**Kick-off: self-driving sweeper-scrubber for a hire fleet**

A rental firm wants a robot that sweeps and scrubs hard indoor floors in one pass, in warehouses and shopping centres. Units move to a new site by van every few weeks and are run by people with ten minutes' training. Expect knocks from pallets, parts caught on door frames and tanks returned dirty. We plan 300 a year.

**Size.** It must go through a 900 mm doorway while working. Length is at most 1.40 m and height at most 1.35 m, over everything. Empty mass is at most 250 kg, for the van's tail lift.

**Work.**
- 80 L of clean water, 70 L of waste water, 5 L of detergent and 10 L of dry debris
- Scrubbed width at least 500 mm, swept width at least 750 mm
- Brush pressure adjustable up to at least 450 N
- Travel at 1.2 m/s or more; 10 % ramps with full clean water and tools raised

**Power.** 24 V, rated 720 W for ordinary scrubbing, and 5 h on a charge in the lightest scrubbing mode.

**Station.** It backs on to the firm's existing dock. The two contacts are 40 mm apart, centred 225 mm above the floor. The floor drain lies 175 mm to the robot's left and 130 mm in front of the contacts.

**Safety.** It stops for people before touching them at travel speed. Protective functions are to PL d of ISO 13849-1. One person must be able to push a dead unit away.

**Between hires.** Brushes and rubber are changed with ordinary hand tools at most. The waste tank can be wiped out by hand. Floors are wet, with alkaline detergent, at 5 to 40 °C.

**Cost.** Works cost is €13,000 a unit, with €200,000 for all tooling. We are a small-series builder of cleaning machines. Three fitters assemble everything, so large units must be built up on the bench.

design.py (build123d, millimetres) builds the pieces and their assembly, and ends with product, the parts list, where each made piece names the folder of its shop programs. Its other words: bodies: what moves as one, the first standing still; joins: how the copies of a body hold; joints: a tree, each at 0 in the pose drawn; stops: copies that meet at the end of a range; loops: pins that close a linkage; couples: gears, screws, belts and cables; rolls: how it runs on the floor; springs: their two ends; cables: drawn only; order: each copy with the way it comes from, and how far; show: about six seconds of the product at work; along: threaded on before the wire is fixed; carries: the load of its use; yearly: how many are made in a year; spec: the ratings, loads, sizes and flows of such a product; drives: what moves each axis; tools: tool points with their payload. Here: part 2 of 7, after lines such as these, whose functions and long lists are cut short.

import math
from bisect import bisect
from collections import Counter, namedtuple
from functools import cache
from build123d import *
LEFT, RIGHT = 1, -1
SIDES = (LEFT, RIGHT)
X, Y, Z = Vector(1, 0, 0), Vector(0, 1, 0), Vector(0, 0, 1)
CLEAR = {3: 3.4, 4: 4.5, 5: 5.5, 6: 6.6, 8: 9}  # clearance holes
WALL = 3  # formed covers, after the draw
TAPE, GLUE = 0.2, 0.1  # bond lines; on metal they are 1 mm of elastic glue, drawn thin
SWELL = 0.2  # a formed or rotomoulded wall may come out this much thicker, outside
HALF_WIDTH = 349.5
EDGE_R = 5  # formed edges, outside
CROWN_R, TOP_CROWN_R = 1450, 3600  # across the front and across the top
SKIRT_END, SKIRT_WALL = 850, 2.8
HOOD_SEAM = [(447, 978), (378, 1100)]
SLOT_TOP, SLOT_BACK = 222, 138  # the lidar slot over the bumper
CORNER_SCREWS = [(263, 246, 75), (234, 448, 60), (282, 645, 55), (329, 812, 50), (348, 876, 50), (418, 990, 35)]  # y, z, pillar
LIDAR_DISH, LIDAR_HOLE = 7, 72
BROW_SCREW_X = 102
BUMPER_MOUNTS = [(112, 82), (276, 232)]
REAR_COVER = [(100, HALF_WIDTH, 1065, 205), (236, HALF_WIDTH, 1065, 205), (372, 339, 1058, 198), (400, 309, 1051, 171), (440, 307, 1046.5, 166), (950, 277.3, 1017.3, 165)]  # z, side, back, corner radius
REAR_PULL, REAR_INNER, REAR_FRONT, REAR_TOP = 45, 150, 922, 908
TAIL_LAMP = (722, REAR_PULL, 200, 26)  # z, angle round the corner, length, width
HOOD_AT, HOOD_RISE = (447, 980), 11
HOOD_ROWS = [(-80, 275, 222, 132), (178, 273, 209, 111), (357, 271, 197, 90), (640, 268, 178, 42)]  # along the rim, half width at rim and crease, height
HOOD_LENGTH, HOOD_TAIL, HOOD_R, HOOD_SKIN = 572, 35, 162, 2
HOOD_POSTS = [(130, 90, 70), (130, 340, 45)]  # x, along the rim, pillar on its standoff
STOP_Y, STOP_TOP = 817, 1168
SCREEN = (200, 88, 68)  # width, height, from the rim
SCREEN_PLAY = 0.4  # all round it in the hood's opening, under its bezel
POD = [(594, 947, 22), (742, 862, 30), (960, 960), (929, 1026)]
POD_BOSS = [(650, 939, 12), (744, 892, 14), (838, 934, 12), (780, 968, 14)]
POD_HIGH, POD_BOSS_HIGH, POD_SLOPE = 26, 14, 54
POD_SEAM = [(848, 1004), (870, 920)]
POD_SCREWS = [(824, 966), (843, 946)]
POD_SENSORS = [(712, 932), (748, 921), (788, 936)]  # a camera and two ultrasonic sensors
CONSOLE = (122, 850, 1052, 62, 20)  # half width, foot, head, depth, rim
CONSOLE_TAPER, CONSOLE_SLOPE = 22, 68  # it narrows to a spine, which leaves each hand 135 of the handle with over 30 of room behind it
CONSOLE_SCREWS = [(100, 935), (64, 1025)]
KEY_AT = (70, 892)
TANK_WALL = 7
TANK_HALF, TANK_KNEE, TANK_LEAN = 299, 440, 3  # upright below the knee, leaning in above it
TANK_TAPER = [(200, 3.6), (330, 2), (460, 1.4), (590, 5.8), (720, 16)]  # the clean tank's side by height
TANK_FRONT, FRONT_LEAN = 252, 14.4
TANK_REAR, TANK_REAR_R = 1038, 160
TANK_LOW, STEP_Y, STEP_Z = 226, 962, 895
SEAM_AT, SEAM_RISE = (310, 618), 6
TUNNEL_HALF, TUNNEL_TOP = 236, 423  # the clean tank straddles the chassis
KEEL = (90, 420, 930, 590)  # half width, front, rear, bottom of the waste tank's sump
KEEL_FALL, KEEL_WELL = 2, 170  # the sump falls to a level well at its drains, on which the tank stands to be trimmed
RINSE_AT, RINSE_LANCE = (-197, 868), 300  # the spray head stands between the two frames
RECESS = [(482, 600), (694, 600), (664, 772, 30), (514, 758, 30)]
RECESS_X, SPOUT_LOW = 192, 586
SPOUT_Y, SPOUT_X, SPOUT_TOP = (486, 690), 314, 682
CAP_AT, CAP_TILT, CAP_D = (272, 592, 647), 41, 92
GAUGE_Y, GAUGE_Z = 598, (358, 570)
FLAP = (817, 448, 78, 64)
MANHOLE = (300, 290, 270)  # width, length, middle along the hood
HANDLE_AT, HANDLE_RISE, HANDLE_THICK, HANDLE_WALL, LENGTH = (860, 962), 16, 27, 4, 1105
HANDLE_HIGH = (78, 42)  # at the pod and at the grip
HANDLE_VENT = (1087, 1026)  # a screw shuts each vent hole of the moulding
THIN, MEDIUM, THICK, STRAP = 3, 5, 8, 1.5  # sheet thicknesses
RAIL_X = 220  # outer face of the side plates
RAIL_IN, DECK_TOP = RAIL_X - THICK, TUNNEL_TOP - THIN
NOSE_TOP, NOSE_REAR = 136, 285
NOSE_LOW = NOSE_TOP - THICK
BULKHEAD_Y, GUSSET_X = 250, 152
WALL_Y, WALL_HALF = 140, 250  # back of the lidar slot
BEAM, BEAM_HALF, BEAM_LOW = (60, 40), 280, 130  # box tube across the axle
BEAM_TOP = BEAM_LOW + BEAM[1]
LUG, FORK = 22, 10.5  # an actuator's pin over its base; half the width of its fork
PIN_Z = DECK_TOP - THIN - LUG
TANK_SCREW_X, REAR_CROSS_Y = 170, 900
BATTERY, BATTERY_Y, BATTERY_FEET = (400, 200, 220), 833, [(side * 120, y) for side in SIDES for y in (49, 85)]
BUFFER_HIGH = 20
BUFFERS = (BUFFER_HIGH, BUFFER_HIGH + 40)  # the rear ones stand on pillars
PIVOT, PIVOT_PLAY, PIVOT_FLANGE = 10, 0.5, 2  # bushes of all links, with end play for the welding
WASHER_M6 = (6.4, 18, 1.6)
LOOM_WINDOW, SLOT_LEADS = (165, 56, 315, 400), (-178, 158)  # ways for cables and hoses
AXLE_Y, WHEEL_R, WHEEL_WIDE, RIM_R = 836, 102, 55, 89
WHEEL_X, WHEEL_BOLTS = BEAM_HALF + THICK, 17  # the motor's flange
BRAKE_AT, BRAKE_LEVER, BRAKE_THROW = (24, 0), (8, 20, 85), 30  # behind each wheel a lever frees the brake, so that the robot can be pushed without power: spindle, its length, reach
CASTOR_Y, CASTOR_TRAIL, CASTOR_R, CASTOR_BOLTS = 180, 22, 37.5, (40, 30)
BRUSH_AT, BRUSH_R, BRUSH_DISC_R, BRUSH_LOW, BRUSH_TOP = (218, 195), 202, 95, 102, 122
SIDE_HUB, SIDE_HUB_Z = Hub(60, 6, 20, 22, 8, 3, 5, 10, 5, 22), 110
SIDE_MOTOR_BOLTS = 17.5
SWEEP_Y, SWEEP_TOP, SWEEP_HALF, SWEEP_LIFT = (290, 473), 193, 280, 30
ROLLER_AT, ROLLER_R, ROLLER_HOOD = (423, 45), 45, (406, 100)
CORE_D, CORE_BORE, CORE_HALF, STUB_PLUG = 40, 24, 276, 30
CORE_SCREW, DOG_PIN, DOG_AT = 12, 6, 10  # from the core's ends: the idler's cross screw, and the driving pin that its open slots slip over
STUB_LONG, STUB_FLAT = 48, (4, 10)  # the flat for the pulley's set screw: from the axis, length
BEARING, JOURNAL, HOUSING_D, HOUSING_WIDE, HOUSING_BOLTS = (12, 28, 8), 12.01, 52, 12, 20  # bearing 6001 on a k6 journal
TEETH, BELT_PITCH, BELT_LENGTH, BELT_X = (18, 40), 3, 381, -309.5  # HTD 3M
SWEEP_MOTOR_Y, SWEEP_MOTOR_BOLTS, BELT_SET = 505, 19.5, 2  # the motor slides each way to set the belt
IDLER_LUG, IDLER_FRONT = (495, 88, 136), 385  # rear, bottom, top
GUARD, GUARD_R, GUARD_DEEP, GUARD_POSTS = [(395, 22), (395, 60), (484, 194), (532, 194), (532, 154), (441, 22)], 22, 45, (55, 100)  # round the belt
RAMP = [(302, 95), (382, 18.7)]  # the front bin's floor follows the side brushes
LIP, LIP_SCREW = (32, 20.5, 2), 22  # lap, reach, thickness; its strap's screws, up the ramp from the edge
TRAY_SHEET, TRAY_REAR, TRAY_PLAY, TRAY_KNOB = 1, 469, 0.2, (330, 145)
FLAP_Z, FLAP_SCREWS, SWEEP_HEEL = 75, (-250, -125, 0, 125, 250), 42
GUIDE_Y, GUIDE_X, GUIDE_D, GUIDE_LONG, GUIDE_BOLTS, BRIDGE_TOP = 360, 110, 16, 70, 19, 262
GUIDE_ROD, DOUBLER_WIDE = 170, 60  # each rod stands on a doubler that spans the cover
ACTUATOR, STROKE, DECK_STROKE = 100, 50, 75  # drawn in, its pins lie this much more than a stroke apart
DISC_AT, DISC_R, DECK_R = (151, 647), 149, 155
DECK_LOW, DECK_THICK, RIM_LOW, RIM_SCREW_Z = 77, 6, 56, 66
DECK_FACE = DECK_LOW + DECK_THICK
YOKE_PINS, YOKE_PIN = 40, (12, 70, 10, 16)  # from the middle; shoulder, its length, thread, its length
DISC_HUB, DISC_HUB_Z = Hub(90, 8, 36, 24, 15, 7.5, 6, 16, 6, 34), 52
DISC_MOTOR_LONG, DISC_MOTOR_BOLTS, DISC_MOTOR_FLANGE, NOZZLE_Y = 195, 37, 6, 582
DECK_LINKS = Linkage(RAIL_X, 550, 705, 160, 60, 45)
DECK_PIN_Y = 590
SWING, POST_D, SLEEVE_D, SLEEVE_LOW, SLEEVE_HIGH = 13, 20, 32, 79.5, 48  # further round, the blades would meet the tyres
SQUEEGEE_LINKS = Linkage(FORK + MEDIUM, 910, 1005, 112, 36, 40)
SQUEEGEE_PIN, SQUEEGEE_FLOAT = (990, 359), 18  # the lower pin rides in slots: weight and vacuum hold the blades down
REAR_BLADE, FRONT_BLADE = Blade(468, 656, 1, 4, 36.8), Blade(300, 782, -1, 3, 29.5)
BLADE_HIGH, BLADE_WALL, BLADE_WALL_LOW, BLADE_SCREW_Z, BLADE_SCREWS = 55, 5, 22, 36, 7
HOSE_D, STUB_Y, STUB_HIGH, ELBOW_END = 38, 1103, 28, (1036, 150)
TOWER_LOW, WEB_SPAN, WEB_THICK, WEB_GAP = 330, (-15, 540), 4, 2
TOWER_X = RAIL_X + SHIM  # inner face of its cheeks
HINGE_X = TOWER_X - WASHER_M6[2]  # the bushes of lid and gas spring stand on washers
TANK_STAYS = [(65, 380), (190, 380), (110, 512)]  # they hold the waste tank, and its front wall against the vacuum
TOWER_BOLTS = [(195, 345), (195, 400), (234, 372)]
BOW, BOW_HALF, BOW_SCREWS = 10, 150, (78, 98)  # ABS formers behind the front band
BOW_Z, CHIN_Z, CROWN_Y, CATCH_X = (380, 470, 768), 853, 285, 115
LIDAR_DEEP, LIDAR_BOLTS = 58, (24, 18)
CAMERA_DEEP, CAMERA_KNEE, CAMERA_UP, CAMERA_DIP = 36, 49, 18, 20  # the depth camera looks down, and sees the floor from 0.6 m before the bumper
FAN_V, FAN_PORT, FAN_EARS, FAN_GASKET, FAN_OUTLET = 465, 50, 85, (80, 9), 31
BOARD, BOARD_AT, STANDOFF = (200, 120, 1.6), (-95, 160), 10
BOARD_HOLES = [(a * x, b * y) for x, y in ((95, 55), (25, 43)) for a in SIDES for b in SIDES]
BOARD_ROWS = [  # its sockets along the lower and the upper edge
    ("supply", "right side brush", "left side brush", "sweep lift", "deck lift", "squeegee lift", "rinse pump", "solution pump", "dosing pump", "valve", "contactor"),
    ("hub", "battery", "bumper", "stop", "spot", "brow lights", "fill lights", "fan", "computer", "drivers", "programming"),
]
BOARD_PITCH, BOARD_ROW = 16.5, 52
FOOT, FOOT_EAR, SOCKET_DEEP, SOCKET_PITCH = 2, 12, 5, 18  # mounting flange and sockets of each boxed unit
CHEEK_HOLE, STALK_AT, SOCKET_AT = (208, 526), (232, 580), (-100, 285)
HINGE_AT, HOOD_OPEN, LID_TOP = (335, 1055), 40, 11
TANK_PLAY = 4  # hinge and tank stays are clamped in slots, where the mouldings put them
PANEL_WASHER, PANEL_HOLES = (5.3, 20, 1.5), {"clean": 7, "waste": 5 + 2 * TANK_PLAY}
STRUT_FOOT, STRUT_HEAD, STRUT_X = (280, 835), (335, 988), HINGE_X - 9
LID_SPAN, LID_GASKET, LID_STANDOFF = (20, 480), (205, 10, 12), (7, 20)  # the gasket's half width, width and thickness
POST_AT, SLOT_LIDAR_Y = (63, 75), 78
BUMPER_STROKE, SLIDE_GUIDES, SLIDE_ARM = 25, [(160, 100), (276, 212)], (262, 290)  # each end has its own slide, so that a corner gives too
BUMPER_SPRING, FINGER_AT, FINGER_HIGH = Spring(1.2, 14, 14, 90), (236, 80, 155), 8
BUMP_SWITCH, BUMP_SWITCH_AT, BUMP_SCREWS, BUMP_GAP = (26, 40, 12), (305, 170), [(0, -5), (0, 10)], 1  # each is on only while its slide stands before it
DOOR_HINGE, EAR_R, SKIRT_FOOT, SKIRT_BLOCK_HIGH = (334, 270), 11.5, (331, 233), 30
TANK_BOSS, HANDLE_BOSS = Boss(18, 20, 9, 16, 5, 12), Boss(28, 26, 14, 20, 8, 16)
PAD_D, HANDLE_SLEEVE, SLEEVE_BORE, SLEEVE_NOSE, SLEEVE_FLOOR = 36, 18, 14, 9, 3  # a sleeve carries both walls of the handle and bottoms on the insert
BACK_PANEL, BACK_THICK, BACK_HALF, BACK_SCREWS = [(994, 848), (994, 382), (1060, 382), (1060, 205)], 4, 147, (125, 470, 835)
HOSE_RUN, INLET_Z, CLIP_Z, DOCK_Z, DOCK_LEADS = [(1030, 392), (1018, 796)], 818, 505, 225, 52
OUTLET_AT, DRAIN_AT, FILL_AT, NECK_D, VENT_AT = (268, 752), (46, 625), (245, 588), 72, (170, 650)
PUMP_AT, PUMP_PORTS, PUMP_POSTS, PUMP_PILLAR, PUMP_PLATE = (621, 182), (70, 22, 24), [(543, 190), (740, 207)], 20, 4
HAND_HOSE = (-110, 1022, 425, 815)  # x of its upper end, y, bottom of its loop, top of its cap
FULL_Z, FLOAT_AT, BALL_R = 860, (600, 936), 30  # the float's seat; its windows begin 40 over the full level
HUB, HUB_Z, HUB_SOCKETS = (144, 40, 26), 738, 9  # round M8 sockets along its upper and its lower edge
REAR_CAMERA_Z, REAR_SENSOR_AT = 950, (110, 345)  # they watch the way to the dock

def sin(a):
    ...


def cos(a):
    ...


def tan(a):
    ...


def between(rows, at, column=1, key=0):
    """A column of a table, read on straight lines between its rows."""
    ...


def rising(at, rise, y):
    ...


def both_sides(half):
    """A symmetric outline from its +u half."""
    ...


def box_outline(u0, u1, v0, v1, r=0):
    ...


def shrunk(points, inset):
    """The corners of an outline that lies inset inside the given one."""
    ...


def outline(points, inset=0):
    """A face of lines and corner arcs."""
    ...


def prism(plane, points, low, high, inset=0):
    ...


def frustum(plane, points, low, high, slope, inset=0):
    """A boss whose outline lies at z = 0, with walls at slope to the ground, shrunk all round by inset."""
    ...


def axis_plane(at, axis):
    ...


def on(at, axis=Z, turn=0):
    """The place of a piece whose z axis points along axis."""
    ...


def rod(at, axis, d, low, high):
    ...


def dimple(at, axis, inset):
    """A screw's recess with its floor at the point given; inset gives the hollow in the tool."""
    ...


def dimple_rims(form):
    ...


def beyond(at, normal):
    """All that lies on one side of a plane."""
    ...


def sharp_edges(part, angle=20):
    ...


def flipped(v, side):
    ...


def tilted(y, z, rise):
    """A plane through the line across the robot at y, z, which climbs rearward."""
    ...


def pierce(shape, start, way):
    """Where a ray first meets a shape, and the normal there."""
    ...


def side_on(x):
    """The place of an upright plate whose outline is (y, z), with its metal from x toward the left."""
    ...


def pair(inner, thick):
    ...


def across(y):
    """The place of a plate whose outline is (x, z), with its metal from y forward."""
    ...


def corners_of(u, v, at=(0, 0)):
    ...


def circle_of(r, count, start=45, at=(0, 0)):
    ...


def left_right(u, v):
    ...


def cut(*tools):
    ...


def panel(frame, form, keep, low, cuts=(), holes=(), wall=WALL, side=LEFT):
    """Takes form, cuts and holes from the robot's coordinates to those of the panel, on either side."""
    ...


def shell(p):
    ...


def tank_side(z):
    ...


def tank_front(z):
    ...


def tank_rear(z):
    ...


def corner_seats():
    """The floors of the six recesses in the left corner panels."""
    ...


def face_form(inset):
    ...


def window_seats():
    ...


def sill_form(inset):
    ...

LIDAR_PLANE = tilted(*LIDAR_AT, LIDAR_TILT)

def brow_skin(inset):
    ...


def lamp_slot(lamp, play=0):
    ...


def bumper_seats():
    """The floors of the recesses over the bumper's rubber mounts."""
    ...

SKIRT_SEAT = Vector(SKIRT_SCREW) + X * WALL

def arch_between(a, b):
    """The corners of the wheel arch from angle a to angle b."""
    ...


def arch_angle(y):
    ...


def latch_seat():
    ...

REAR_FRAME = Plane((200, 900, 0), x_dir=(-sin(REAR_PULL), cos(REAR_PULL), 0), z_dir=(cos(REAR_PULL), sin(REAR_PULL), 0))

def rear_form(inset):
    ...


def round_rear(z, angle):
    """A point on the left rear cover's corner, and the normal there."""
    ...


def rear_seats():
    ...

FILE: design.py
def tail_lamp_plane(side):
    z, angle, *_ = TAIL_LAMP
    (at, normal), above = round_rear(z, angle), round_rear(z + 1, angle)[0]
    return Plane(flipped(at, side), x_dir=flipped(above - at, side).cross(flipped(normal, side)), z_dir=flipped(normal, side))


def rear_cover(side):
    def seen(y, z, *fillet):
        """A point of the side view, as seen along the pull; y beyond the back gives the inner edge."""
        full, back, r = (between(REAR_COVER, z, k) for k in (1, 2, 3))
        x = full - r + math.sqrt(r * r - max(y - back + r, 0) ** 2) if y < back else REAR_INNER
        y = y if y < back else back - r + math.sqrt(r * r - max(x - full + r, 0) ** 2)
        return (REAR_FRAME.to_local_coords(Vector(x, y, z)).X, z, *fillet)

    seam = SKIRT_END + 5
    start, knee, end = arch_between(arch_angle(seam), 18)
    keep = [seen(start[0], start[1] + 1), seen(knee[0] + 3, knee[1] + 1, 80), seen(end[0] + 3, end[1]), seen(1020, 181), seen(LENGTH, 205, 10), seen(LENGTH, 440), seen(LENGTH, REAR_TOP, 10)]
    keep += [seen(REAR_FRONT, REAR_TOP - 14, 60), seen(REAR_FRONT, 420, 50), seen(seam, 401), seen(seam, 372), seen(seam, 236)]
    vents = [(*round_rear(z, angle), 3) for z in range(762, 815, 8) for angle in (64, 67, 70)]
    holes = [*((*seat, PANEL_HOLES[tank]) for seat, tank in zip(rear_seats(), ("waste", "clean", "clean"))), *vents]
    window = Plane(tail_lamp_plane(LEFT).origin, x_dir=REAR_FRAME.x_dir, z_dir=REAR_FRAME.z_dir)
    return panel(REAR_FRAME, rear_form, keep, 20, [(window, lamp_slot(TAIL_LAMP), -20)], holes, side=side)


def make_left_rear_cover():
    return shell(rear_cover(LEFT))


def make_right_rear_cover():
    return shell(rear_cover(RIGHT))


# ---- Hood
HOOD_FRAME = tilted(*HOOD_AT, HOOD_RISE)
SCREEN_PLANE = Plane(HOOD_FRAME.location * Pos(0, HOOD_LENGTH, 0) * Rot(-HOOD_TAIL, 0, 0) * Pos(0, -SCREEN[2], 0))


@cache
def hood_skin(inset):
    sections = []
    for along, rim, crease, high in HOOD_ROWS:
        crown = crease**2 / 2 / TOP_CROWN_R
        half = [(rim + 12, -50), (rim - 0.2 * (rim - crease), 0.36 * high, high), (crease, high - crown, 10), (0, high + crown * 0.9, TOP_CROWN_R * 0.9)]
        sections.append(Plane(HOOD_FRAME.location * Pos(0, along, 0) * Rot(90, 0, 0)) * outline(both_sides(half), inset))
    with BuildPart() as skin:
        loft(sections)
    return skin.part


POST_FOOT = LID_TOP - MEDIUM + LID_STANDOFF[1]


def hood_seats():
    return [HOOD_FRAME.from_local_coords((side * x, along, POST_FOOT + pillar + WALL)) for x, along, pillar in HOOD_POSTS for side in SIDES]


@cache
def hood_form(inset):
    def plan(high):
        rear, half = HOOD_LENGTH - high / tan(HOOD_TAIL) - inset / sin(HOOD_TAIL), HOOD_ROWS[0][1] + 6 - inset - high * 0.08
        return HOOD_FRAME.offset(high) * outline(both_sides([(half + 30, -400), (half - 4, rear, HOOD_R - 1.3 * inset)]))

    with BuildPart() as form:
        loft([plan(-20), plan(150)], ruled=True)
        add(hood_skin(inset), mode=Mode.INTERSECT)
        add([dimple(seat, HOOD_FRAME.z_dir, inset) for seat in hood_seats()], mode=Mode.SUBTRACT)
        fillet(dimple_rims(form), 4 * EDGE_R - inset)
    return form.part


@cache
def stop_seat():
    return pierce(hood_skin(0), (0, STOP_Y, 1300), -Z)


HOOD_FRONT = HOOD_FRAME.to_local_coords(Vector(0, *HOOD_SEAM[1])).Y + 4


def hood():
    keep = both_sides([(HOOD_ROWS[0][2] - 1, HOOD_FRONT), (HOOD_ROWS[0][1] - 13, -10), (HOOD_ROWS[0][1] + 2, 6), (320, 6), (320, HOOD_LENGTH + 30)])
    wide, high = (size + 2 * SCREEN_PLAY for size in SCREEN[:2])
    holes = [(*stop_seat(), 22.3), *((seat, HOOD_FRAME.z_dir, CLEAR[5]) for seat in hood_seats())]
    return panel(HOOD_FRAME, hood_form, keep, 0, [(SCREEN_PLANE, box_outline(-wide / 2, wide / 2, -high / 2, high / 2, 6), -6)], holes)


def hood_top_form(inset):
    return hood_skin(inset - HOOD_SKIN - TAPE)


def hood_top():
    rear = 452
    keep = both_sides([(between(HOOD_ROWS, HOOD_FRONT, 2) - 9, HOOD_FRONT), (between(HOOD_ROWS, rear, 2) - 9, rear, 40)])
    return panel(HOOD_FRAME, hood_top_form, keep, 50, [(axis_plane(stop_seat()[0], HOOD_FRAME.z_dir), box_outline(-19.5, 19.5, -19.5, 19.5, 19.5), -10)], (), HOOD_SKIN)


def make_hood():
    return shell(hood())


def make_hood_top():
    return shell(hood_top())


# ---- Sensor pods and console
SIDE_PLANE = Plane((TANK_HALF, 0, TANK_KNEE), x_dir=Y, z_dir=(cos(TANK_LEAN), 0, sin(TANK_LEAN)))
POD_FRAME = Plane(SIDE_PLANE.location * Pos(0, -TANK_KNEE, 0.5))
BACK_FRAME = Plane(Plane((0, TANK_REAR, TANK_KNEE), x_dir=-X, z_dir=(0, cos(TANK_LEAN), sin(TANK_LEAN))).location * Pos(0, -TANK_KNEE, 1))


@cache
def pod_form(inset):
    with BuildPart() as form:
        add(frustum(POD_FRAME, POD, -12, POD_HIGH, POD_SLOPE, inset))
        add(frustum(POD_FRAME.offset(POD_HIGH), POD_BOSS, -WALL - 1, POD_BOSS_HIGH, POD_SLOPE, inset))
    return form.part


def pod_seats():
    return [POD_FRAME.from_local_coords((y, z, POD_HIGH)) for y, z in POD_SCREWS]


def pod_eyes():
    return [POD_FRAME.from_local_coords((y, z, POD_HIGH + POD_BOSS_HIGH)) for y, z in POD_SENSORS]


def pod(side):
    keep = [(560, 1040), (560, 830), (between(POD_SEAM[::-1], 830, 0, 1) - 1, 830), (between(POD_SEAM[::-1], 1040, 0, 1) - 1, 1040)]
    holes = [*((at, POD_FRAME.z_dir, CLEAR[5]) for at in pod_seats()), *((at, POD_FRAME.z_dir, 16) for at in pod_eyes())]
    return panel(POD_FRAME, pod_form, keep, 0, (), holes, side=side)


@cache
def console_form(inset):
    half, foot, head, depth, _ = CONSOLE
    with BuildPart() as form:
        add(prism(Plane(BACK_FRAME.origin, x_dir=BACK_FRAME.y_dir, z_dir=BACK_FRAME.x_dir), [(foot - 40, -15), (head + 4, -15), (head - 14, depth), (head - 50, depth)], -200, 200, inset))
        for side in SIDES:
            out = (BACK_FRAME.x_dir * side * cos(CONSOLE_TAPER) + BACK_FRAME.y_dir * sin(CONSOLE_TAPER)) * sin(CONSOLE_SLOPE) + BACK_FRAME.z_dir * cos(CONSOLE_SLOPE)
            cut(beyond(BACK_FRAME.from_local_coords((side * half, foot, 0)) - out * inset, out))
        fillet([e for e in sharp_edges(form.part) if BACK_FRAME.to_local_coords(e.center()).Z > 0], 10 - inset)
        add(prism(BACK_FRAME, box_outline(-half - 60, half + 60, foot - 60, head + 60), -30 - inset, WALL - inset))
    return form.part


def console_seats():
    return [BACK_FRAME.from_local_coords((side * x, z, WALL)) for x, z in CONSOLE_SCREWS for side in SIDES]


@cache
def key_seat():
    return pierce(console_form(0), (KEY_AT[0], 1200, KEY_AT[1]), -Y)


@cache
def rear_camera_seat():
    return pierce(console_form(0), (0, 1200, REAR_CAMERA_Z), -Y)


def console():
    half, foot, head, depth, rim = CONSOLE
    holes = [(*key_seat(), 16), (*rear_camera_seat(), 16), (BACK_FRAME.from_local_coords((0, head - 32, depth)), BACK_FRAME.z_dir, LEAD_HOLES[2]), *((seat, BACK_FRAME.z_dir, CLEAR[5]) for seat in console_seats())]
    edge = [(half + rim + 2, foot, 14), (half + rim + 2, REAR_TOP, 14), (half + rim + 2 - (head - foot) * tan(CONSOLE_TAPER), head + 10, 14)]
    return panel(BACK_FRAME, console_form, both_sides(edge), -5, (), holes)


def make_left_pod():
    return shell(pod(LEFT))


def make_right_pod():
    return shell(pod(RIGHT))


def make_console():
    return shell(console())


# ======== Rotomoulded pieces
SEAM_PLANE = tilted(*SEAM_AT, SEAM_RISE)
TANK_TOP = HOOD_FRAME.offset(-3)


def rounded(solid, r):
    return solid.fillet(r, sharp_edges(solid))


@cache
def clean_tank_outside():
    half, front, _, bottom = KEEL
    with BuildPart() as tank:
        loft([Plane.XY.offset(z) * outline(both_sides([(TANK_HALF - inward, 200), (TANK_HALF - inward, TANK_REAR - inward, TANK_REAR_R)])) for z, inward in TANK_TAPER])
        profile = [(296, TANK_LOW, 30), (STEP_Y, TANK_LOW, 20), (STEP_Y, rising(SEAM_AT, SEAM_RISE, STEP_Y), 20), (tank_front(SEAM_AT[1]), rising(SEAM_AT, SEAM_RISE, tank_front(SEAM_AT[1])), 20), (TANK_FRONT, TANK_KNEE, 60), (TANK_FRONT, 350, 60)]
        add(prism(Plane.YZ, profile, -400, 400), mode=Mode.INTERSECT)
        fillet(sharp_edges(tank.part), 14)
        add(prism(Plane.XZ, box_outline(-TUNNEL_HALF, TUNNEL_HALF, 100, TUNNEL_TOP, 12), -1100, 0), mode=Mode.SUBTRACT)
        add(rounded(prism(Plane.XY, box_outline(-half - TANK_PLAY, half + TANK_PLAY, front - 14, 1100), bottom - 3, 800), 22), mode=Mode.SUBTRACT)
        add(rounded(prism(Plane.XY, box_outline(RECESS_X, 400, SPOUT_Y[0] - 2, SPOUT_Y[1] + 2), SPOUT_LOW, 800), 16), mode=Mode.SUBTRACT)
        fillet(sharp_edges(tank.part), 9)
    return tank.part


@cache
def waste_tank_outside():
    half, front, rear, bottom = KEEL
    with BuildPart() as tank:
        add(prism(Plane.XZ, both_sides([(tank_side(500), 500), (tank_side(1200), 1200)]), -1100, 0))
        add(prism(Plane.YZ, [(tank_front(500), 500), (tank_rear(500), 500), (tank_rear(1200), 1200), (tank_front(1200), 1200)], -400, 400), mode=Mode.INTERSECT)
        upright = [e for e in tank.edges() if abs((e % 0).Z) > 0.9]
        fillet([e for e in upright if e.center().Y > STEP_Y], TANK_REAR_R)
        fillet([e for e in tank.edges() if abs((e % 0).Z) > 0.9 and e.center().Y < SPOUT_Y[0]], 20)
        split(bisect_by=SEAM_PLANE, keep=Keep.TOP)
        split(bisect_by=TANK_TOP, keep=Keep.BOTTOM)
        fillet(sharp_edges(tank.part), 12)
        add(prism(Plane.YZ, box_outline(STEP_Y, 1200, 500, STEP_Z, 14), -400, 400), mode=Mode.SUBTRACT)
        add(rounded(prism(Plane.YZ, [(*p[:2], 30) if len(p) > 2 else (p[0], p[1] - 60, 30) for p in RECESS], RECESS_X, 400), 20), mode=Mode.SUBTRACT)
        add(rounded(prism(Plane.YZ, [(front, bottom + (rear - KEEL_WELL - front) * tan(KEEL_FALL)), (rear - KEEL_WELL, bottom, 600), (rear - 10, bottom), (rear - 10, 750), (front, 750)], -half, half), 16))
        fillet(sharp_edges(tank.part, 8), 9)
    return tank.part


CAP_PLANE = Plane(CAP_AT, x_dir=Y, z_dir=(sin(CAP_TILT), 0, cos(CAP_TILT)))


@cache
def spout_outside():
    with BuildPart() as spout:
        add(prism(Plane.YZ, [(SPOUT_Y[0] + 8, SPOUT_LOW), (SPOUT_Y[1] - 8, SPOUT_LOW), (SPOUT_Y[1] - 19, SPOUT_TOP), (SPOUT_Y[0] + 21, SPOUT_TOP)], RECESS_X + 8, SPOUT_X))
        split(bisect_by=CAP_PLANE, keep=Keep.BOTTOM)
        fillet([e for e in spout.edges() if abs((e % 0).Z) > 0.9 and e.center().X < CAP_AT[0]], 20)
        fillet(sharp_edges(spout.part), 8)
    return spout.part


HANDLE_FRAME = tilted(*HANDLE_AT, HANDLE_RISE)
HANDLE_IN = tank_side(HANDLE_AT[1] - 40) + 1
HANDLE_KNEE, HANDLE_TURN = 64, 40  # each arm turns in with the tank's corner
HANDLE_END = (LENGTH - HANDLE_AT[0]) / cos(HANDLE_RISE) - 4
# The pods' leads enter the arms' ends and leave the grip for the console
HANDLE_LEADS = [(HANDLE_FRAME.from_local_coords(at), -HANDLE_FRAME.y_dir) for at in (*((side * (HANDLE_IN + HANDLE_THICK / 2), 1, 20) for side in SIDES), (0, HANDLE_END - HANDLE_THICK, 0))]
LEAD_HOLES = (16, 16, 20)  # each passes a round plug of 10 beside the other leads


@cache
def handle_outside():
    end, inner = HANDLE_END, HANDLE_END - HANDLE_THICK
    inside = [(HANDLE_IN, 1), (HANDLE_IN, HANDLE_KNEE, 90), (HANDLE_IN - (inner - HANDLE_KNEE) * tan(HANDLE_TURN), inner, 110)]
    half = [*shrunk(both_sides(inside), -HANDLE_THICK)[2:0:-1], (HANDLE_IN + HANDLE_THICK, 1), *inside]
    with BuildPart() as handle:
        add(prism(HANDLE_FRAME, both_sides(half), -60, 60))
        wedge = [(along, way * (HANDLE_HIGH[0] + (HANDLE_HIGH[1] - HANDLE_HIGH[0]) * along / end) / 2) for along, way in ((-20, -1), (300, -1), (300, 1), (-20, 1))]
        add(prism(Plane(HANDLE_FRAME.origin, x_dir=HANDLE_FRAME.y_dir, z_dir=X), wedge, -400, 400), mode=Mode.INTERSECT)
        fillet(sharp_edges(handle.part), 7)
    return handle.part


# ======== Layout: frames, tank inserts, pillars and screws
def down(spots, z):
    """Screws that go in from above."""
    return [(Vector(x, y, z), Z) for x, y in spots]


def up(spots, z):
    return [(Vector(x, y, z), -Z) for x, y in spots]


def sideways(spots, x, way=1):
    """Screws in both sides, at (y, z), with their heads outward or inward."""
    return [(Vector(side * x, y, z), X * (side * way)) for side in SIDES for y, z in spots]


def mirrored(seats):
    return [(flipped(at, side), flipped(axis, side)) for side in SIDES for at, axis in seats]


def normal_to(plane, spots, high=0, way=1):
    return [(plane.from_local_coords((u, v, high)), plane.z_dir * way) for u, v in spots]


def shifted(seats, by):
    return [(at + axis * by, axis) for at, axis in seats]


WEB = Plane((0, TANK_FRONT - WEB_GAP, TANK_KNEE), x_dir=X, z_dir=(0, -cos(FRONT_LEAN), sin(FRONT_LEAN)))
WEB_FACE = WEB.offset(WEB_THICK)
OUTLET_SEAT = WEB_FACE.from_local_coords((0, FAN_V, FAN_OUTLET))
SHELF = LIDAR_PLANE.offset(-LIDAR_DEEP - THIN)
BRUSHES, DISCS = left_right(*BRUSH_AT), left_right(*DISC_AT)
GUIDES = left_right(GUIDE_X, GUIDE_Y)
BUMP_PLACES = [Pos(*at, NOSE_TOP) for at in left_right(*BUMP_SWITCH_AT)]
SLIDE_LOW = NOSE_TOP + PIVOT_FLANGE
SLIDE_TOP = SLIDE_LOW + MEDIUM
SLIDE_SPOTS = [(side * x, y) for side in SIDES for x, y in SLIDE_GUIDES]
SPRING_SEATS = mirrored([(FINGER_AT, Y)])
GUIDE_TOP = SWEEP_TOP + THICK + GUIDE_ROD
BUSH_TOP = BRIDGE_TOP + GUIDE_LONG
POST_LOW = SLEEVE_LOW - 2.1
STOP_Y_FACE = AXLE_Y + BEAM[0] / 2 + THICK
STOP_X = (FORK + MEDIUM + (STOP_Y_FACE - AXLE_Y) * sin(SWING)) / cos(SWING)
PULLEY_R = [teeth * BELT_PITCH / math.tau for teeth in TEETH]
BELT_FREE = BELT_LENGTH - math.pi * sum(PULLEY_R)
BELT_SPAN = (BELT_FREE + math.sqrt(BELT_FREE**2 - 8 * (PULLEY_R[1] - PULLEY_R[0]) ** 2)) / 4
SWEEP_MOTOR_AT = (SWEEP_MOTOR_Y, ROLLER_AT[1] + math.sqrt(BELT_SPAN**2 - (SWEEP_MOTOR_Y - ROLLER_AT[0]) ** 2))
BELT_RUN = math.degrees(math.acos((SWEEP_MOTOR_Y - ROLLER_AT[0]) / BELT_SPAN))
SWEEP_MOTOR_SCREWS = circle_of(SWEEP_MOTOR_BOLTS, 4, BELT_RUN + 45, SWEEP_MOTOR_AT)
SWEEP_SIDE = SWEEP_HALF + MEDIUM
GUARD_SEATS = [(Vector(-SWEEP_SIDE, *(a + (b - a) * along / BELT_SPAN for a, b in zip(ROLLER_AT, SWEEP_MOTOR_AT))), -X) for along in GUARD_POSTS]  # inside the belt's loop
RAMP_WAY = Vector(0, *RAMP[1]) - Vector(0, *RAMP[0])
LIP_PLANE = Plane((0, *RAMP[1]), x_dir=-X, z_dir=RAMP_WAY.cross(X))  # under the tray's ramp
# The three actuators hang plumb: y, upper pin, lower pin with the tool just on the floor
LIFTS = [
    (GUIDE_Y, PIN_Z, SWEEP_TOP + LUG),
    (DECK_PIN_Y, PIN_Z, PIN_Z - ACTUATOR - DECK_STROKE - DECK_LINKS.lift),
    (*SQUEEGEE_PIN, SQUEEGEE_PIN[1] - ACTUATOR - STROKE - SQUEEGEE_LINKS.lift),
]
YOKE_TOP, YOKE_SPOTS = DECK_FACE + YOKE_PIN[1], [(0, DECK_PIN_Y + way * YOKE_PINS) for way in SIDES]
SPRING_FITTED = YOKE_PIN[1] - THICK
DECK_FLOAT = SPRING_FITTED - LUG - 13  # until the lug under the yoke meets the deck
STRUT_WAY = Vector(0, *STRUT_HEAD) - Vector(0, *STRUT_FOOT)
STRUT_ARM = Vector(0, *STRUT_HEAD) - Vector(0, *HINGE_AT)
STRUT_STROKE = (STRUT_WAY - STRUT_ARM + STRUT_ARM.rotate(Axis.X, HOOD_OPEN)).length - STRUT_WAY.length
STRUT_PLANE = Plane((STRUT_X, *STRUT_FOOT), x_dir=X, z_dir=STRUT_WAY)
ARM_X = HINGE_X - PIVOT_PLAY - MEDIUM  # inner face of the lid's arms


# Deck and squeegee are drawn as they work, on the floor, and placed raised, as for travel
DECK_UP, SQUEEGEE_UP = Pos(0, 0, DECK_LINKS.lift), Pos(0, 0, SQUEEGEE_LINKS.lift)
RIDING = {
    **dict.fromkeys(("disc motor", "disc hub", "disc", "splash skirt", "deck rear", "deck foot"), DECK_LINKS.lift),
    **dict.fromkeys(("rear blade", "front blade", "squeegee rear", "squeegee foot"), SQUEEGEE_LINKS.lift),
}
BOARD_SCREWS = [(BOARD_AT[0] + x, BOARD_AT[1] + y) for x, y in BOARD_HOLES]
BOARD_SOCKETS = {name: ((k - len(row) // 2) * BOARD_PITCH, way * BOARD_ROW) for row, way in zip(BOARD_ROWS, (-1, 1)) for k, name in enumerate(row)}


def seated(job, seats):
    return [(at + Z * RIDING.get(job, 0), axis) for at, axis in seats]


def pivots(links, rear):
    """The lower and upper pivot (y, z) at one end of a parallelogram, which works half its lift below level."""
    return [(links.rear if rear else links.front, links.low + k * links.apart - rear * links.lift / 2) for k in (0, 1)]


def link_places(links):
    rise = math.degrees(math.atan(links.lift / 2 / (links.rear - links.front)))
    return [side * Pos(*at) * Rot(0, 0, rise) for side in pair(links.x + PIVOT_PLAY, MEDIUM) for at in pivots(links, False)]


BUSH_LONG = MEDIUM + 2 * PIVOT_PLAY
# Each bush is clamped to the face given, so that no link turns on a screw
BUSHES = {
    "deck front": sideways(pivots(DECK_LINKS, False), DECK_LINKS.x),
    "deck rear": sideways(pivots(DECK_LINKS, True), DECK_LINKS.x),
    "squeegee front": sideways(pivots(SQUEEGEE_LINKS, False), SQUEEGEE_LINKS.x),
    "squeegee rear": sideways(pivots(SQUEEGEE_LINKS, True), SQUEEGEE_LINKS.x),
    "hood hinge": sideways([HINGE_AT], HINGE_X, -1),
    "strut foot": [(Vector(HINGE_X, *STRUT_FOOT), -X)],
    "strut head": [(Vector(ARM_X, *STRUT_HEAD), -X)],
    "bumper slide": up(SLIDE_SPOTS, SLIDE_LOW + BUSH_LONG),  # flange down, under the slide
}
BOLTED = {"deck rear": MEDIUM, "squeegee front": MEDIUM, "squeegee rear": MEDIUM, "strut foot": THIN + WASHER_M6[2]}  # through this plate, to a lock nut


@cache
def bow_fit(form, start, way):
    """The middle plane of a former behind a cover, with y inward, and the sag of its front edge."""
    inner = form(WALL)
    at, normal = pierce(inner, start, way)
    plane = Plane(at, x_dir=X, z_dir=normal.cross(X))

    def depth(x):
        return max(plane.to_local_coords(pierce(inner, plane.from_local_coords((x, -20, w)), plane.y_dir)[0]).Y for w in (-BOW / 2, BOW / 2))

    return Plane(plane.location * Pos(0, depth(0) + GLUE / 2, 0)), depth(BOW_HALF) - depth(0)


def bows():
    """Sill, service panel (two), chin and crown of the brow."""
    front = [bow_fit(form, (0, 0, z), (0, 1, 0)) for form, z in zip((sill_form, face_form, face_form, brow_skin), (*BOW_Z, CHIN_Z))]
    return [*front, bow_fit(brow_skin, (0, CROWN_Y, 1300), (0, 0, -1))]


def bow_screws(*which):
    return sideways([tuple(bows()[k][0].from_local_coords((0, depth, 0)))[1:] for k in which for depth in BOW_SCREWS], TOWER_X + THIN)


@cache
def brow_screws():
    crown = bows()[4][0]
    return mirrored([pierce(brow_skin(0), crown.from_local_coords((BROW_SCREW_X, -30, 0)), crown.y_dir)])


BOW_R = CROWN_R - 10
CATCH_TURN = math.degrees(math.asin(CATCH_X / BOW_R))
# The service panel's magnets: on a bow's front edge, with z pointing inward
CATCHES = [Pos(0, BOW_R) * Rot(0, 0, side * CATCH_TURN) * Pos(0, -BOW_R) * Rot(-90, 0, 0) for side in SIDES]
CAMERA_BOW = bows()[2][0]
CAMERA_WALL = Plane(CAMERA_BOW.from_local_coords((0, CAMERA_DEEP + BOW, BOW / 2)), x_dir=X, z_dir=-CAMERA_BOW.y_dir)
CAMERA_BEND = CAMERA_DIP + 90 - CAMERA_WALL.z_dir.get_angle(Z)
CAMERA_SEAT = Pos(0, CAMERA_KNEE) * Rot(CAMERA_BEND, 0, 0) * Pos(0, CAMERA_UP)  # on its bracket
CAMERA_PLANE, CAMERA_BOLTS, BRACKET_BOLTS = Plane(CAMERA_WALL.location * CAMERA_SEAT), left_right(47.5, 0), left_right(40, 20)

# Boxed units: the plane that they stand on, their places in it, width, length and height, and sockets (in a row, rows)
Unit = namedtuple("Unit", "plane spots wide long high sockets", defaults=((0, 0),))
BULKHEAD_FRONT, BACK_FACE = Plane(across(BULKHEAD_Y)), Plane((0, 0, 0), x_dir=-X, z_dir=Y)
PUMP_X = RAIL_X + PUMP_PILLAR + PUMP_PLATE
UNITS = {
    "computer": Unit(WEB_FACE, [(-85, 300)], 190, 130, 55, (9, 1)),
    "wheel driver": Unit(WEB_FACE, [(125, 305)], 130, 110, 34, (5, 2)),
    "brush driver": Unit(WEB_FACE, [(62, 195), (155, 195), (62, 110)], 56, 70, 28, (2, 2)),
    "contactor": Unit(WEB_FACE, [(-130, 12), (-130, 66)], 50, 50, 58),
    "relay": Unit(WEB_FACE, [(-38, 64)], 64, 58, 30, (4, 3)),
    "fuse": Unit(WEB_FACE, [(-38, 12)], 60, 30, 30),
    "converter": Unit(WEB_FACE, [(62, 30)], 74, 56, 30, (2, 1)),
    "bus": Unit(WEB_FACE, [(160, 75)], 56, 128, 26, (2, 7)),
    **{name: Unit(Plane(X * side * PUMP_X, x_dir=Y, z_dir=X * side), [(PUMP_AT[0], side * PUMP_AT[1])], 120, 50, 68) for name, side in zip(("solution pump", "rinse pump"), SIDES)},
    "dosing pump": Unit(Plane(BULKHEAD_FRONT.origin, x_dir=Z, z_dir=-Y), [(365, 104)], 50, 50, 55),
    "valve": Unit(BULKHEAD_FRONT, [(83, 380)], 70, 36, 55),
    "dock": Unit(BACK_FACE.offset(BACK_PANEL[-1][0] + BACK_THICK), [(0, DOCK_Z)], 120, 16, 45),
    "clip": Unit(BACK_FACE.offset(BACK_PANEL[0][0] + BACK_THICK), [(0, CLIP_Z)], 50, 34, 62),
    "drain clip": Unit(BACK_FACE.offset(BACK_PANEL[0][0] + BACK_THICK), [(-HAND_HOSE[0], HAND_HOSE[3] - 35)], 44, 20, 34),
    "socket": Unit(BACK_FACE.offset(BACK_PANEL[-1][0] + BACK_THICK), [(-SOCKET_AT[0], SOCKET_AT[1])], 34, 36, 6),
    "filler": Unit(Plane(side_on(TOWER_X + THIN)), [CHEEK_HOLE], 34, 36, 24),
}


def foot_holes(unit, at=(0, 0)):
    reach = (unit.wide + FOOT_EAR) / 2
    return corners_of(reach, unit.long / 2 - 10, at) if unit.wide > 100 and unit.long > 50 else [(at[0] + side * reach, at[1]) for side in SIDES]


def socket_spots(unit):
    across_it, rows = unit.sockets
    return [((k + 0.5) * unit.wide / across_it - unit.wide / 2, 10 + row * SOCKET_PITCH - unit.long / 2) for row in range(rows) for k in range(across_it)]


def unit_places(name):
    return [UNITS[name].plane.location * Pos(*at) for at in UNITS[name].spots]


WEB_UNITS = ("computer", "wheel driver", "brush driver", "contactor", "relay", "fuse", "converter", "bus")

HANDLE_SEATS = [
    (HANDLE_FRAME.from_local_coords((HANDLE_IN + HANDLE_WALL, 18, 0)), X),
    *shifted([(HANDLE_FRAME.from_local_coords((HANDLE_IN - 46 * tan(HANDLE_TURN), HANDLE_KNEE + 46, 0)), X * cos(HANDLE_TURN) + HANDLE_FRAME.y_dir * sin(HANDLE_TURN))], HANDLE_WALL),
]
HANDLE_FEET = [pierce(waste_tank_outside(), at, -axis) for at, axis in HANDLE_SEATS]  # on the tank's round corner
HANDLE_INSERTS = shifted(mirrored(HANDLE_SEATS), -SLEEVE_NOSE)
HANDLE_VENTS = mirrored([pierce(handle_outside(), (HALF_WIDTH, *HANDLE_VENT), -X)])
HUB_PLANE = Plane(BACK_FACE.offset(STEP_Y).location * Pos(0, HUB_Z, 1))
HUB_SCREWS = left_right((HUB[0] + FOOT_EAR) / 2, 0)
REAR_SENSORS = normal_to(UNITS["dock"].plane, left_right(-REAR_SENSOR_AT[0], REAR_SENSOR_AT[1]))
FLAP_PLANE = Plane((TANK_HALF - 1, *FLAP[:2]), x_dir=Y, z_dir=X)

BACK_SEATS = {tank: normal_to(UNITS["clip"].plane, left_right(BACK_SCREWS[0], z)) for tank, z in zip(("clean", "waste"), BACK_SCREWS[1:])}
# The outer faces of the panels that are clamped between washers, and their thickness
FLOATING = {"rear cover": (shifted(mirrored(rear_seats()[:1]), SWELL), WALL + 3.5 * SWELL), "back panel": (BACK_SEATS["waste"], BACK_THICK)}
WASHER_SEATS = {f"{where} {job}": shifted(seats, by) for job, (seats, thick) in FLOATING.items() for where, by in (("under", -thick - PANEL_WASHER[2]), ("on", 0))}

# What is screwed to the tanks: job, tank, seats of the screws, thickness held, pillar
Mount = namedtuple("Mount", "job tank seats thick pillar")
MOUNTS = [
    Mount("clean tank", "clean", up([at for y in (DECK_PIN_Y, REAR_CROSS_Y) for at in left_right(TANK_SCREW_X, y)], DECK_TOP - THIN), 2 * THIN, 0),
    Mount("skirt", "clean", mirrored([(SKIRT_SEAT, X)]), WALL, 30),
    *(Mount(job, "waste", shifted(seats, PANEL_WASHER[2]), thick + 2 * PANEL_WASHER[2], pillar) for (job, (seats, thick)), pillar in zip(FLOATING.items(), (0, 30))),
    Mount("rear cover", "clean", mirrored(rear_seats()[1:2]), WALL + GLUE, 0),
    Mount("rear cover", "clean", mirrored(rear_seats()[2:]), WALL, 30),
    Mount("pod", "waste", mirrored([(at, POD_FRAME.z_dir) for at in pod_seats()]), WALL, 20),
    Mount("console", "waste", [(at, BACK_FRAME.z_dir) for at in console_seats()], WALL, 0),
    Mount("hub", "waste", normal_to(HUB_PLANE, HUB_SCREWS, FOOT), FOOT, 0),
    Mount("tank stay", "waste", normal_to(WEB_FACE, [at for spot in TANK_STAYS for at in left_right(*spot)]), WEB_THICK, 0),
    Mount("back panel", "clean", BACK_SEATS["clean"], BACK_THICK, 30),
    Mount("flap", "clean", normal_to(FLAP_PLANE, left_right(FLAP[2] / 2 - 10, FLAP[3] / 2 - 10), WALL), WALL, 0),
]
INSERTS = [(m.tank, *seat) for m in MOUNTS for seat in shifted(m.seats, -m.thick - m.pillar)]
# Pillars: job, length, the point where the stud enters, axis
PILLARS = [
    *((m.tank, m.pillar, *seat) for m in MOUNTS if m.pillar for seat in shifted(m.seats, -m.thick - m.pillar)),
    *(("corner" if at.Z > TOWER_LOW else "corner foot", p, *seat) for at, (_, _, p) in zip(corner_seats(), CORNER_SCREWS) for seat in shifted(mirrored([(at, X)]), -WALL - p)),
    *(("hood", p, *seat) for x, along, p in HOOD_POSTS for seat in normal_to(HOOD_FRAME, left_right(x, along), POST_FOOT)),
    *(("guard", GUARD_DEEP, *seat) for seat in GUARD_SEATS),
    *(("pump plate", PUMP_PILLAR, *seat) for seat in sideways(PUMP_POSTS, RAIL_X)),
    *(("bumper", BUFFERS[1] - BUFFER_HIGH, *seat) for seat in down(left_right(*BUMPER_MOUNTS[1]), SLIDE_TOP)),
    ("tray", 30, Vector(SWEEP_SIDE + STRAP, *TRAY_KNOB), X),
]
# Ports in the tanks' walls: tank, point on the outside, axis, hole
PORTS = {
    "outlet": ("clean", up(left_right(*OUTLET_AT), TANK_LOW), 16),
    "vent": ("clean", [(Vector(VENT_AT[0], STEP_Y, VENT_AT[1]), Y)], 16),
    "gauge": ("clean", [(Vector(TANK_HALF + 1 - between(TANK_TAPER, z), GAUGE_Y, z), X) for z in GAUGE_Z], 12),
    "low switch": ("clean", [(Vector(-70, STEP_Y, 470), Y)], 16),
    "high switch": ("waste", [(Vector(-70, STEP_Y, FULL_Z), Y)], 16),
    "rinse": ("waste", [(Vector(RINSE_AT[0], STEP_Y, RINSE_AT[1]), Y)], 16),
    "inlet": ("waste", [(Vector(0, STEP_Y, INLET_Z), Y)], HOSE_D + 6),
    "drain": ("waste", [(Vector(DRAIN_AT[0], KEEL[2] - 10, DRAIN_AT[1] - 5), Y)], 25),
    "hand drain": ("waste", [(Vector(-DRAIN_AT[0], KEEL[2] - 10, DRAIN_AT[1]), Y)], HOSE_D - 2),
    "fan": ("waste", normal_to(WEB, [(0, FAN_V)], -WEB_GAP), FAN_PORT),
}


def port_places(name):
    return [on(*seat) for seat in PORTS[name][1]]


def blade_seats(blade, radius):
    """Screws along a blade, about the centre of its arc."""
    step = (blade.half - 2) / (BLADE_SCREWS // 2)
    ways = [Vector(sin(k * step), cos(k * step), 0) for k in range(-(BLADE_SCREWS // 2), BLADE_SCREWS // 2 + 1)]
    return [(way * radius + Z * BLADE_SCREW_Z, way * blade.out) for way in ways]


def rim_seats(radius):
    """Screws round the left half of the deck, about the disc's centre."""
    spots = [(Vector(), Vector(cos(a), sin(a), 0)) for a in (-60, 0, 60)] + [(X * (40 - DISC_AT[0]), Y * side) for side in SIDES]
    return [(at + way * radius + Z * RIM_SCREW_Z, way) for at, way in spots]


def moved(seats, x, y):
    return [(at + Vector(x, y, 0), axis) for at, axis in seats]


def hub_screws(hub, centres, z, floor):
    """The set screws, which go in from the rear, and the screws that drive the brushes."""
    long = 8 if hub.set_screw == 5 else 12
    return [(Vector(x, y + hub.flat + long, z + hub.set_high), Y) for x, y in centres], up([p for at in centres for p in circle_of(hub.circle, 3, 30, at)], z - floor)


CAP, BUTTON, SET, THUMB, TAPPING = "ISO4762", "ISO7380", "ISO4026", "DIN464", "TAPPING"
BRUSH_FLOOR = 8
SIDE_SET, SIDE_BOLTS = hub_screws(SIDE_HUB, BRUSHES, SIDE_HUB_Z, BRUSH_FLOOR)
DISC_SET, DISC_PEGS = hub_screws(DISC_HUB, DISCS, DISC_HUB_Z, 0)  # the discs hang on magnets and pull off by hand
*LATCHES, KEY_SEAT, STOP_SEAT = shifted([*mirrored([latch_seat()]), key_seat(), stop_seat()], SWELL)
PIN_HALF, CLEVIS, CLIP_WIRE = FORK + MEDIUM + 0.1, (6, 36, 32.2), 1.6  # each actuator hangs on two clevis pins that come out by hand: size, length, place of the cross hole
ON_COVERS = ("corner", "hood", "skirt", "console", "brow top", "handle vent", "service panel")
MOUNT_SCREWS = {"clean tank": (CAP, 5, 16), "rear cover": (BUTTON, 5, 14), "back panel": (BUTTON, 5, 14)}
# Every screw by its job: (standard, diameter, length), seats. Those in metal without a lock nut go in with medium threadlocker.
SCREWS = {
    "castor": ((CAP, 8, 12), up(corners_of(*CASTOR_BOLTS, (0, CASTOR_Y)), NOSE_LOW - 4)),
    "wheel": ((CAP, 8, 20), sideways(corners_of(WHEEL_BOLTS, WHEEL_BOLTS, (AXLE_Y, WHEEL_R)), BEAM_HALF, -1)),
    "brake lever": ((CAP, 4, 8), sideways([(AXLE_Y + BRAKE_AT[0], WHEEL_R)], WHEEL_X - BRAKE_LEVER[1] - 4, -1)),
    "side motor": ((CAP, 4, 16), up([p for at in BRUSHES for p in circle_of(SIDE_MOTOR_BOLTS, 4, at=at)], NOSE_LOW)),
    "side hub": ((SET, 5, 8), SIDE_SET),
    "side brush": ((CAP, 5, 14), SIDE_BOLTS),
    "slot lidar": ((CAP, 4, 16), up(left_right(22, SLOT_LIDAR_Y), NOSE_LOW)),
    "slot post": ((CAP, 5, 16), up(left_right(*POST_AT), NOSE_LOW)),
    "slot roof": ((CAP, 5, 16), down(left_right(*POST_AT), SLOT_TOP + BOW)),
    "bump switch": ((CAP, 4, 20), [seat for at in BUMP_PLACES for seat in normal_to(Plane(at), BUMP_SCREWS, BUMP_SWITCH[2])]),
    "bumper slide": ((BUTTON, 6, 16), down(SLIDE_SPOTS, SLIDE_LOW + BUSH_LONG + WASHER_M6[2])),
    "bumper": ((BUTTON, 5, 10), [(at, Z) for at in bumper_seats()]),
    "skirt foot": ((TAPPING, 4.2, 19), up(left_right(*SKIRT_FOOT), NOSE_LOW)),
    "latch": ((CAP, 4, 6), [(at - axis * 15.1, -axis) for at, axis in LATCHES]),
    "corner": ((BUTTON, 5, 10), mirrored([(at, X) for at in corner_seats()])),
    "hood": ((BUTTON, 5, 10), [(at, HOOD_FRAME.z_dir) for at in hood_seats()]),
    "tower": ((CAP, 8, 16), sideways(TOWER_BOLTS, TOWER_X + THIN)),
    "hood hinge": ((BUTTON, 6, 20), sideways([HINGE_AT], TOWER_X + THIN)),
    "handle": ((CAP, 8, 25), shifted(mirrored(HANDLE_SEATS), SLEEVE_FLOOR)),
    "sill": ((TAPPING, 4.2, 16), bow_screws(0)),
    "panel bows": ((TAPPING, 4.2, 16), bow_screws(1, 2)),
    "brow": ((TAPPING, 4.2, 16), bow_screws(3, 4)),
    "brow top": ((TAPPING, 4.2, 16), brow_screws()),
    "service panel": ((BUTTON, 5, 10), window_seats()),
    "handle vent": ((TAPPING, 4.2, 9.5), HANDLE_VENTS),
    "top lidar": ((CAP, 4, 8), normal_to(SHELF, corners_of(*LIDAR_BOLTS), 0, -1)),
    "depth camera": ((CAP, 4, 10), normal_to(CAMERA_PLANE, CAMERA_BOLTS, -THIN, -1)),
    "camera bracket": ((CAP, 4, 20), normal_to(CAMERA_WALL, BRACKET_BOLTS, BOW)),
    "fan": ((CAP, 4, 8), normal_to(WEB_FACE, circle_of(FAN_EARS, 3, 30, (0, FAN_V)), 4)),
    "board": ((CAP, 3, 6), normal_to(WEB, BOARD_SCREWS, STANDOFF + BOARD[2])),
    "battery": ((CAP, 6, 12), up([(x, BATTERY_Y + y) for x, y in BATTERY_FEET], BEAM_TOP)),
    "guide": ((CAP, 4, 12), down([p for at in GUIDES for p in circle_of(GUIDE_BOLTS, 4, at=at)], BRIDGE_TOP + 6)),
    "rod foot": ((BUTTON, 8, 20), up(GUIDES, SWEEP_TOP)),
    "rod head": ((CAP, 8, 16), down(GUIDES, GUIDE_TOP + 2)),
    "swing": ((CAP, 8, 16), up([(0, AXLE_Y)], POST_LOW - 2)),
    "roller core": ((CAP, 5, 16), down([(CORE_HALF - CORE_SCREW, ROLLER_AT[0])], ROLLER_AT[1] + CORE_D / 2)),
    "roller bearing": ((CAP, 4, 16), sideways(circle_of(HOUSING_BOLTS, 2, 0, ROLLER_AT), SWEEP_SIDE + HOUSING_WIDE)),
    "sweep motor": ((CAP, 4, 10), [(Vector(-SWEEP_SIDE, y, z), -X) for y, z in SWEEP_MOTOR_SCREWS]),
    "idler end": ((THUMB, 5, 10), [(Vector(SWEEP_SIDE, IDLER_LUG[0] - 10, z), X) for z in (IDLER_LUG[1] + 10, IDLER_LUG[2] - 10)]),
    "small pulley": ((SET, 4, 6), [(Vector(BELT_X + 10.5, SWEEP_MOTOR_AT[0] + 9.5, SWEEP_MOTOR_AT[1]), Y)]),
    "large pulley": ((SET, 4, 10), [(Vector(BELT_X - 10.5, ROLLER_AT[0] + STUB_FLAT[0] + 10, ROLLER_AT[1]), Y)]),
    "guard": ((BUTTON, 5, 10), shifted(GUARD_SEATS, GUARD_DEEP + STRAP)),
    "pump plate": ((BUTTON, 5, 12), sideways(PUMP_POSTS, PUMP_X)),
    "sweep flap": ((BUTTON, 5, 12), [(Vector(x, SWEEP_Y[1] + THIN + STRAP, FLAP_Z), Y) for x in FLAP_SCREWS]),
    "tray lip": ((BUTTON, 5, 10), normal_to(LIP_PLANE, [(x, -LIP_SCREW) for x in FLAP_SCREWS], LIP[2] + STRAP)),
    "disc motor": ((CAP, 6, 12), down([p for at in DISCS for p in corners_of(DISC_MOTOR_BOLTS, DISC_MOTOR_BOLTS, at)], DECK_FACE + DISC_MOTOR_FLANGE)),
    "disc hub": ((SET, 6, 12), DISC_SET),
    "disc": ((CAP, 6, 8), DISC_PEGS),
    "splash skirt": ((BUTTON, 5, 10), mirrored(moved(rim_seats(DECK_R + THIN + STRAP), *DISC_AT))),
    **{job: ((BUTTON, 5, 10), moved(blade_seats(b, b.wall + b.out * (b.thick + STRAP)), 0, b.centre)) for job, b in (("rear blade", REAR_BLADE), ("front blade", FRONT_BLADE))},
    **{job: ((BUTTON, 6, 20 if job in BOLTED else 16), shifted(seats, BUSH_LONG + PIVOT_FLANGE)) for job, seats in BUSHES.items() if job not in ("hood hinge", "strut head", "bumper slide")},
    **{job: ((CAP, 4, 10 if job == "filler" else 6), [s for at in u.spots for s in normal_to(u.plane, foot_holes(u, at), FOOT)]) for job, u in UNITS.items()},
    **{m.job: (MOUNT_SCREWS.get(m.job, (BUTTON, 5, 10)), [s for other in MOUNTS if other.job == m.job for s in other.seats]) for m in MOUNTS},
}
PINS = {f"{lift} {end}": [(Vector(-PIN_HALF, pins[0], pins[k]), -X)] for lift, pins in zip(("sweep", "deck", "squeegee"), LIFTS) for k, end in ((1, "head"), (2, "foot"))}


def behind_plate(seats, thick):
    return [(at - axis * thick, -axis) for at, axis in seats]


# Nuts by their job: thread, seats. M4 and M6 have a nylon ring; M5 and M10 sit on short studs, and go on with threadlocker.
NUTS = {
    **{job: (6, behind_plate(BUSHES[job], thick)) for job, thick in BOLTED.items()},
    **{job: (6, shifted(BUSHES[job], BUSH_LONG + PIVOT_FLANGE)) for job in ("hood hinge", "strut head")},
    "filler": (4, behind_plate(SCREWS["filler"][1], FOOT + THIN)),
    "camera bracket": (4, behind_plate(SCREWS["camera bracket"][1], BOW + THIN)),
    "corner": (5, behind_plate([(at, axis) for job, _, at, axis in PILLARS if job == "corner"], THIN)),
    "tray": (5, behind_plate([PILLARS[-1][2:]], STRAP)),
    "yoke": (10, up(YOKE_SPOTS, DECK_LOW + DECK_LINKS.lift)),
}
LOCK_NUTS = (4, 6)
BUSH_WASHERS = {job: behind_plate(BUSHES[job], 0) for job in ("bumper slide", "hood hinge", "strut foot")}
# Grommets: hole, bore, panel, seat
GROMMETS = [
    (25, 21, THIN, (Vector(SLOT_LEADS[0], WALL_Y, SLOT_LEADS[1]), -Y)),
    (25, 21, THIN, (Vector(-TOWER_X - THIN, *CHEEK_HOLE), -X)),
    (LIDAR_HOLE, 61.5, WALL, (LIDAR_PLANE.offset(-LIDAR_DISH).origin, LIDAR_PLANE.z_dir)),  # it seals the dish round the top lidar
]


def holes_for(place, *jobs, tapped=False):
    """The holes (u, v, d) that these screws need in a flat piece at that place."""
    plane, found = Plane(place), set()
    for job in jobs:
        (_, d, _), seats = SCREWS[job]
        found |= {(*(round(c, 4) for c in tuple(plane.to_local_coords(at))[:2]), d if tapped else CLEAR.get(d, CLEAR[4])) for at, _ in seats}
    return sorted(found)


def bores(seats, d, depth=12):
    return [rod(at, axis, d, -depth, 1) for at, axis in seats]


def screw_places(*kind):
    return [on(*seat) for job, (size, seats) in SCREWS.items() if size == kind for seat in shifted(seated(job, seats), SWELL * (job in ON_COVERS))]


def nut_places(d):
    return [on(*seat) for job, (size, seats) in NUTS.items() if size == d for seat in seated(job, seats)]


def pillar_places(length):
    return [on(at, axis) for _, long, at, axis in PILLARS if long == length]


# ======== Tanks and handle
def tank_holes(tank):
    """Point, axis and diameter of each drilled hole."""
    ports = [(*seat, d) for which, seats, d in PORTS.values() if which == tank for seat in seats]
    return [*((at, axis, TANK_BOSS.d) for which, at, axis in INSERTS if which == tank), *ports]


FILL_HOLE, DRILLED = (Vector(*FILL_AT, SPOUT_LOW), Z, 50), TANK_WALL + 10
MANHOLE_EDGE = box_outline(-MANHOLE[0] / 2, MANHOLE[0] / 2, MANHOLE[2] - MANHOLE[1] / 2, MANHOLE[2] + MANHOLE[1] / 2, 40)
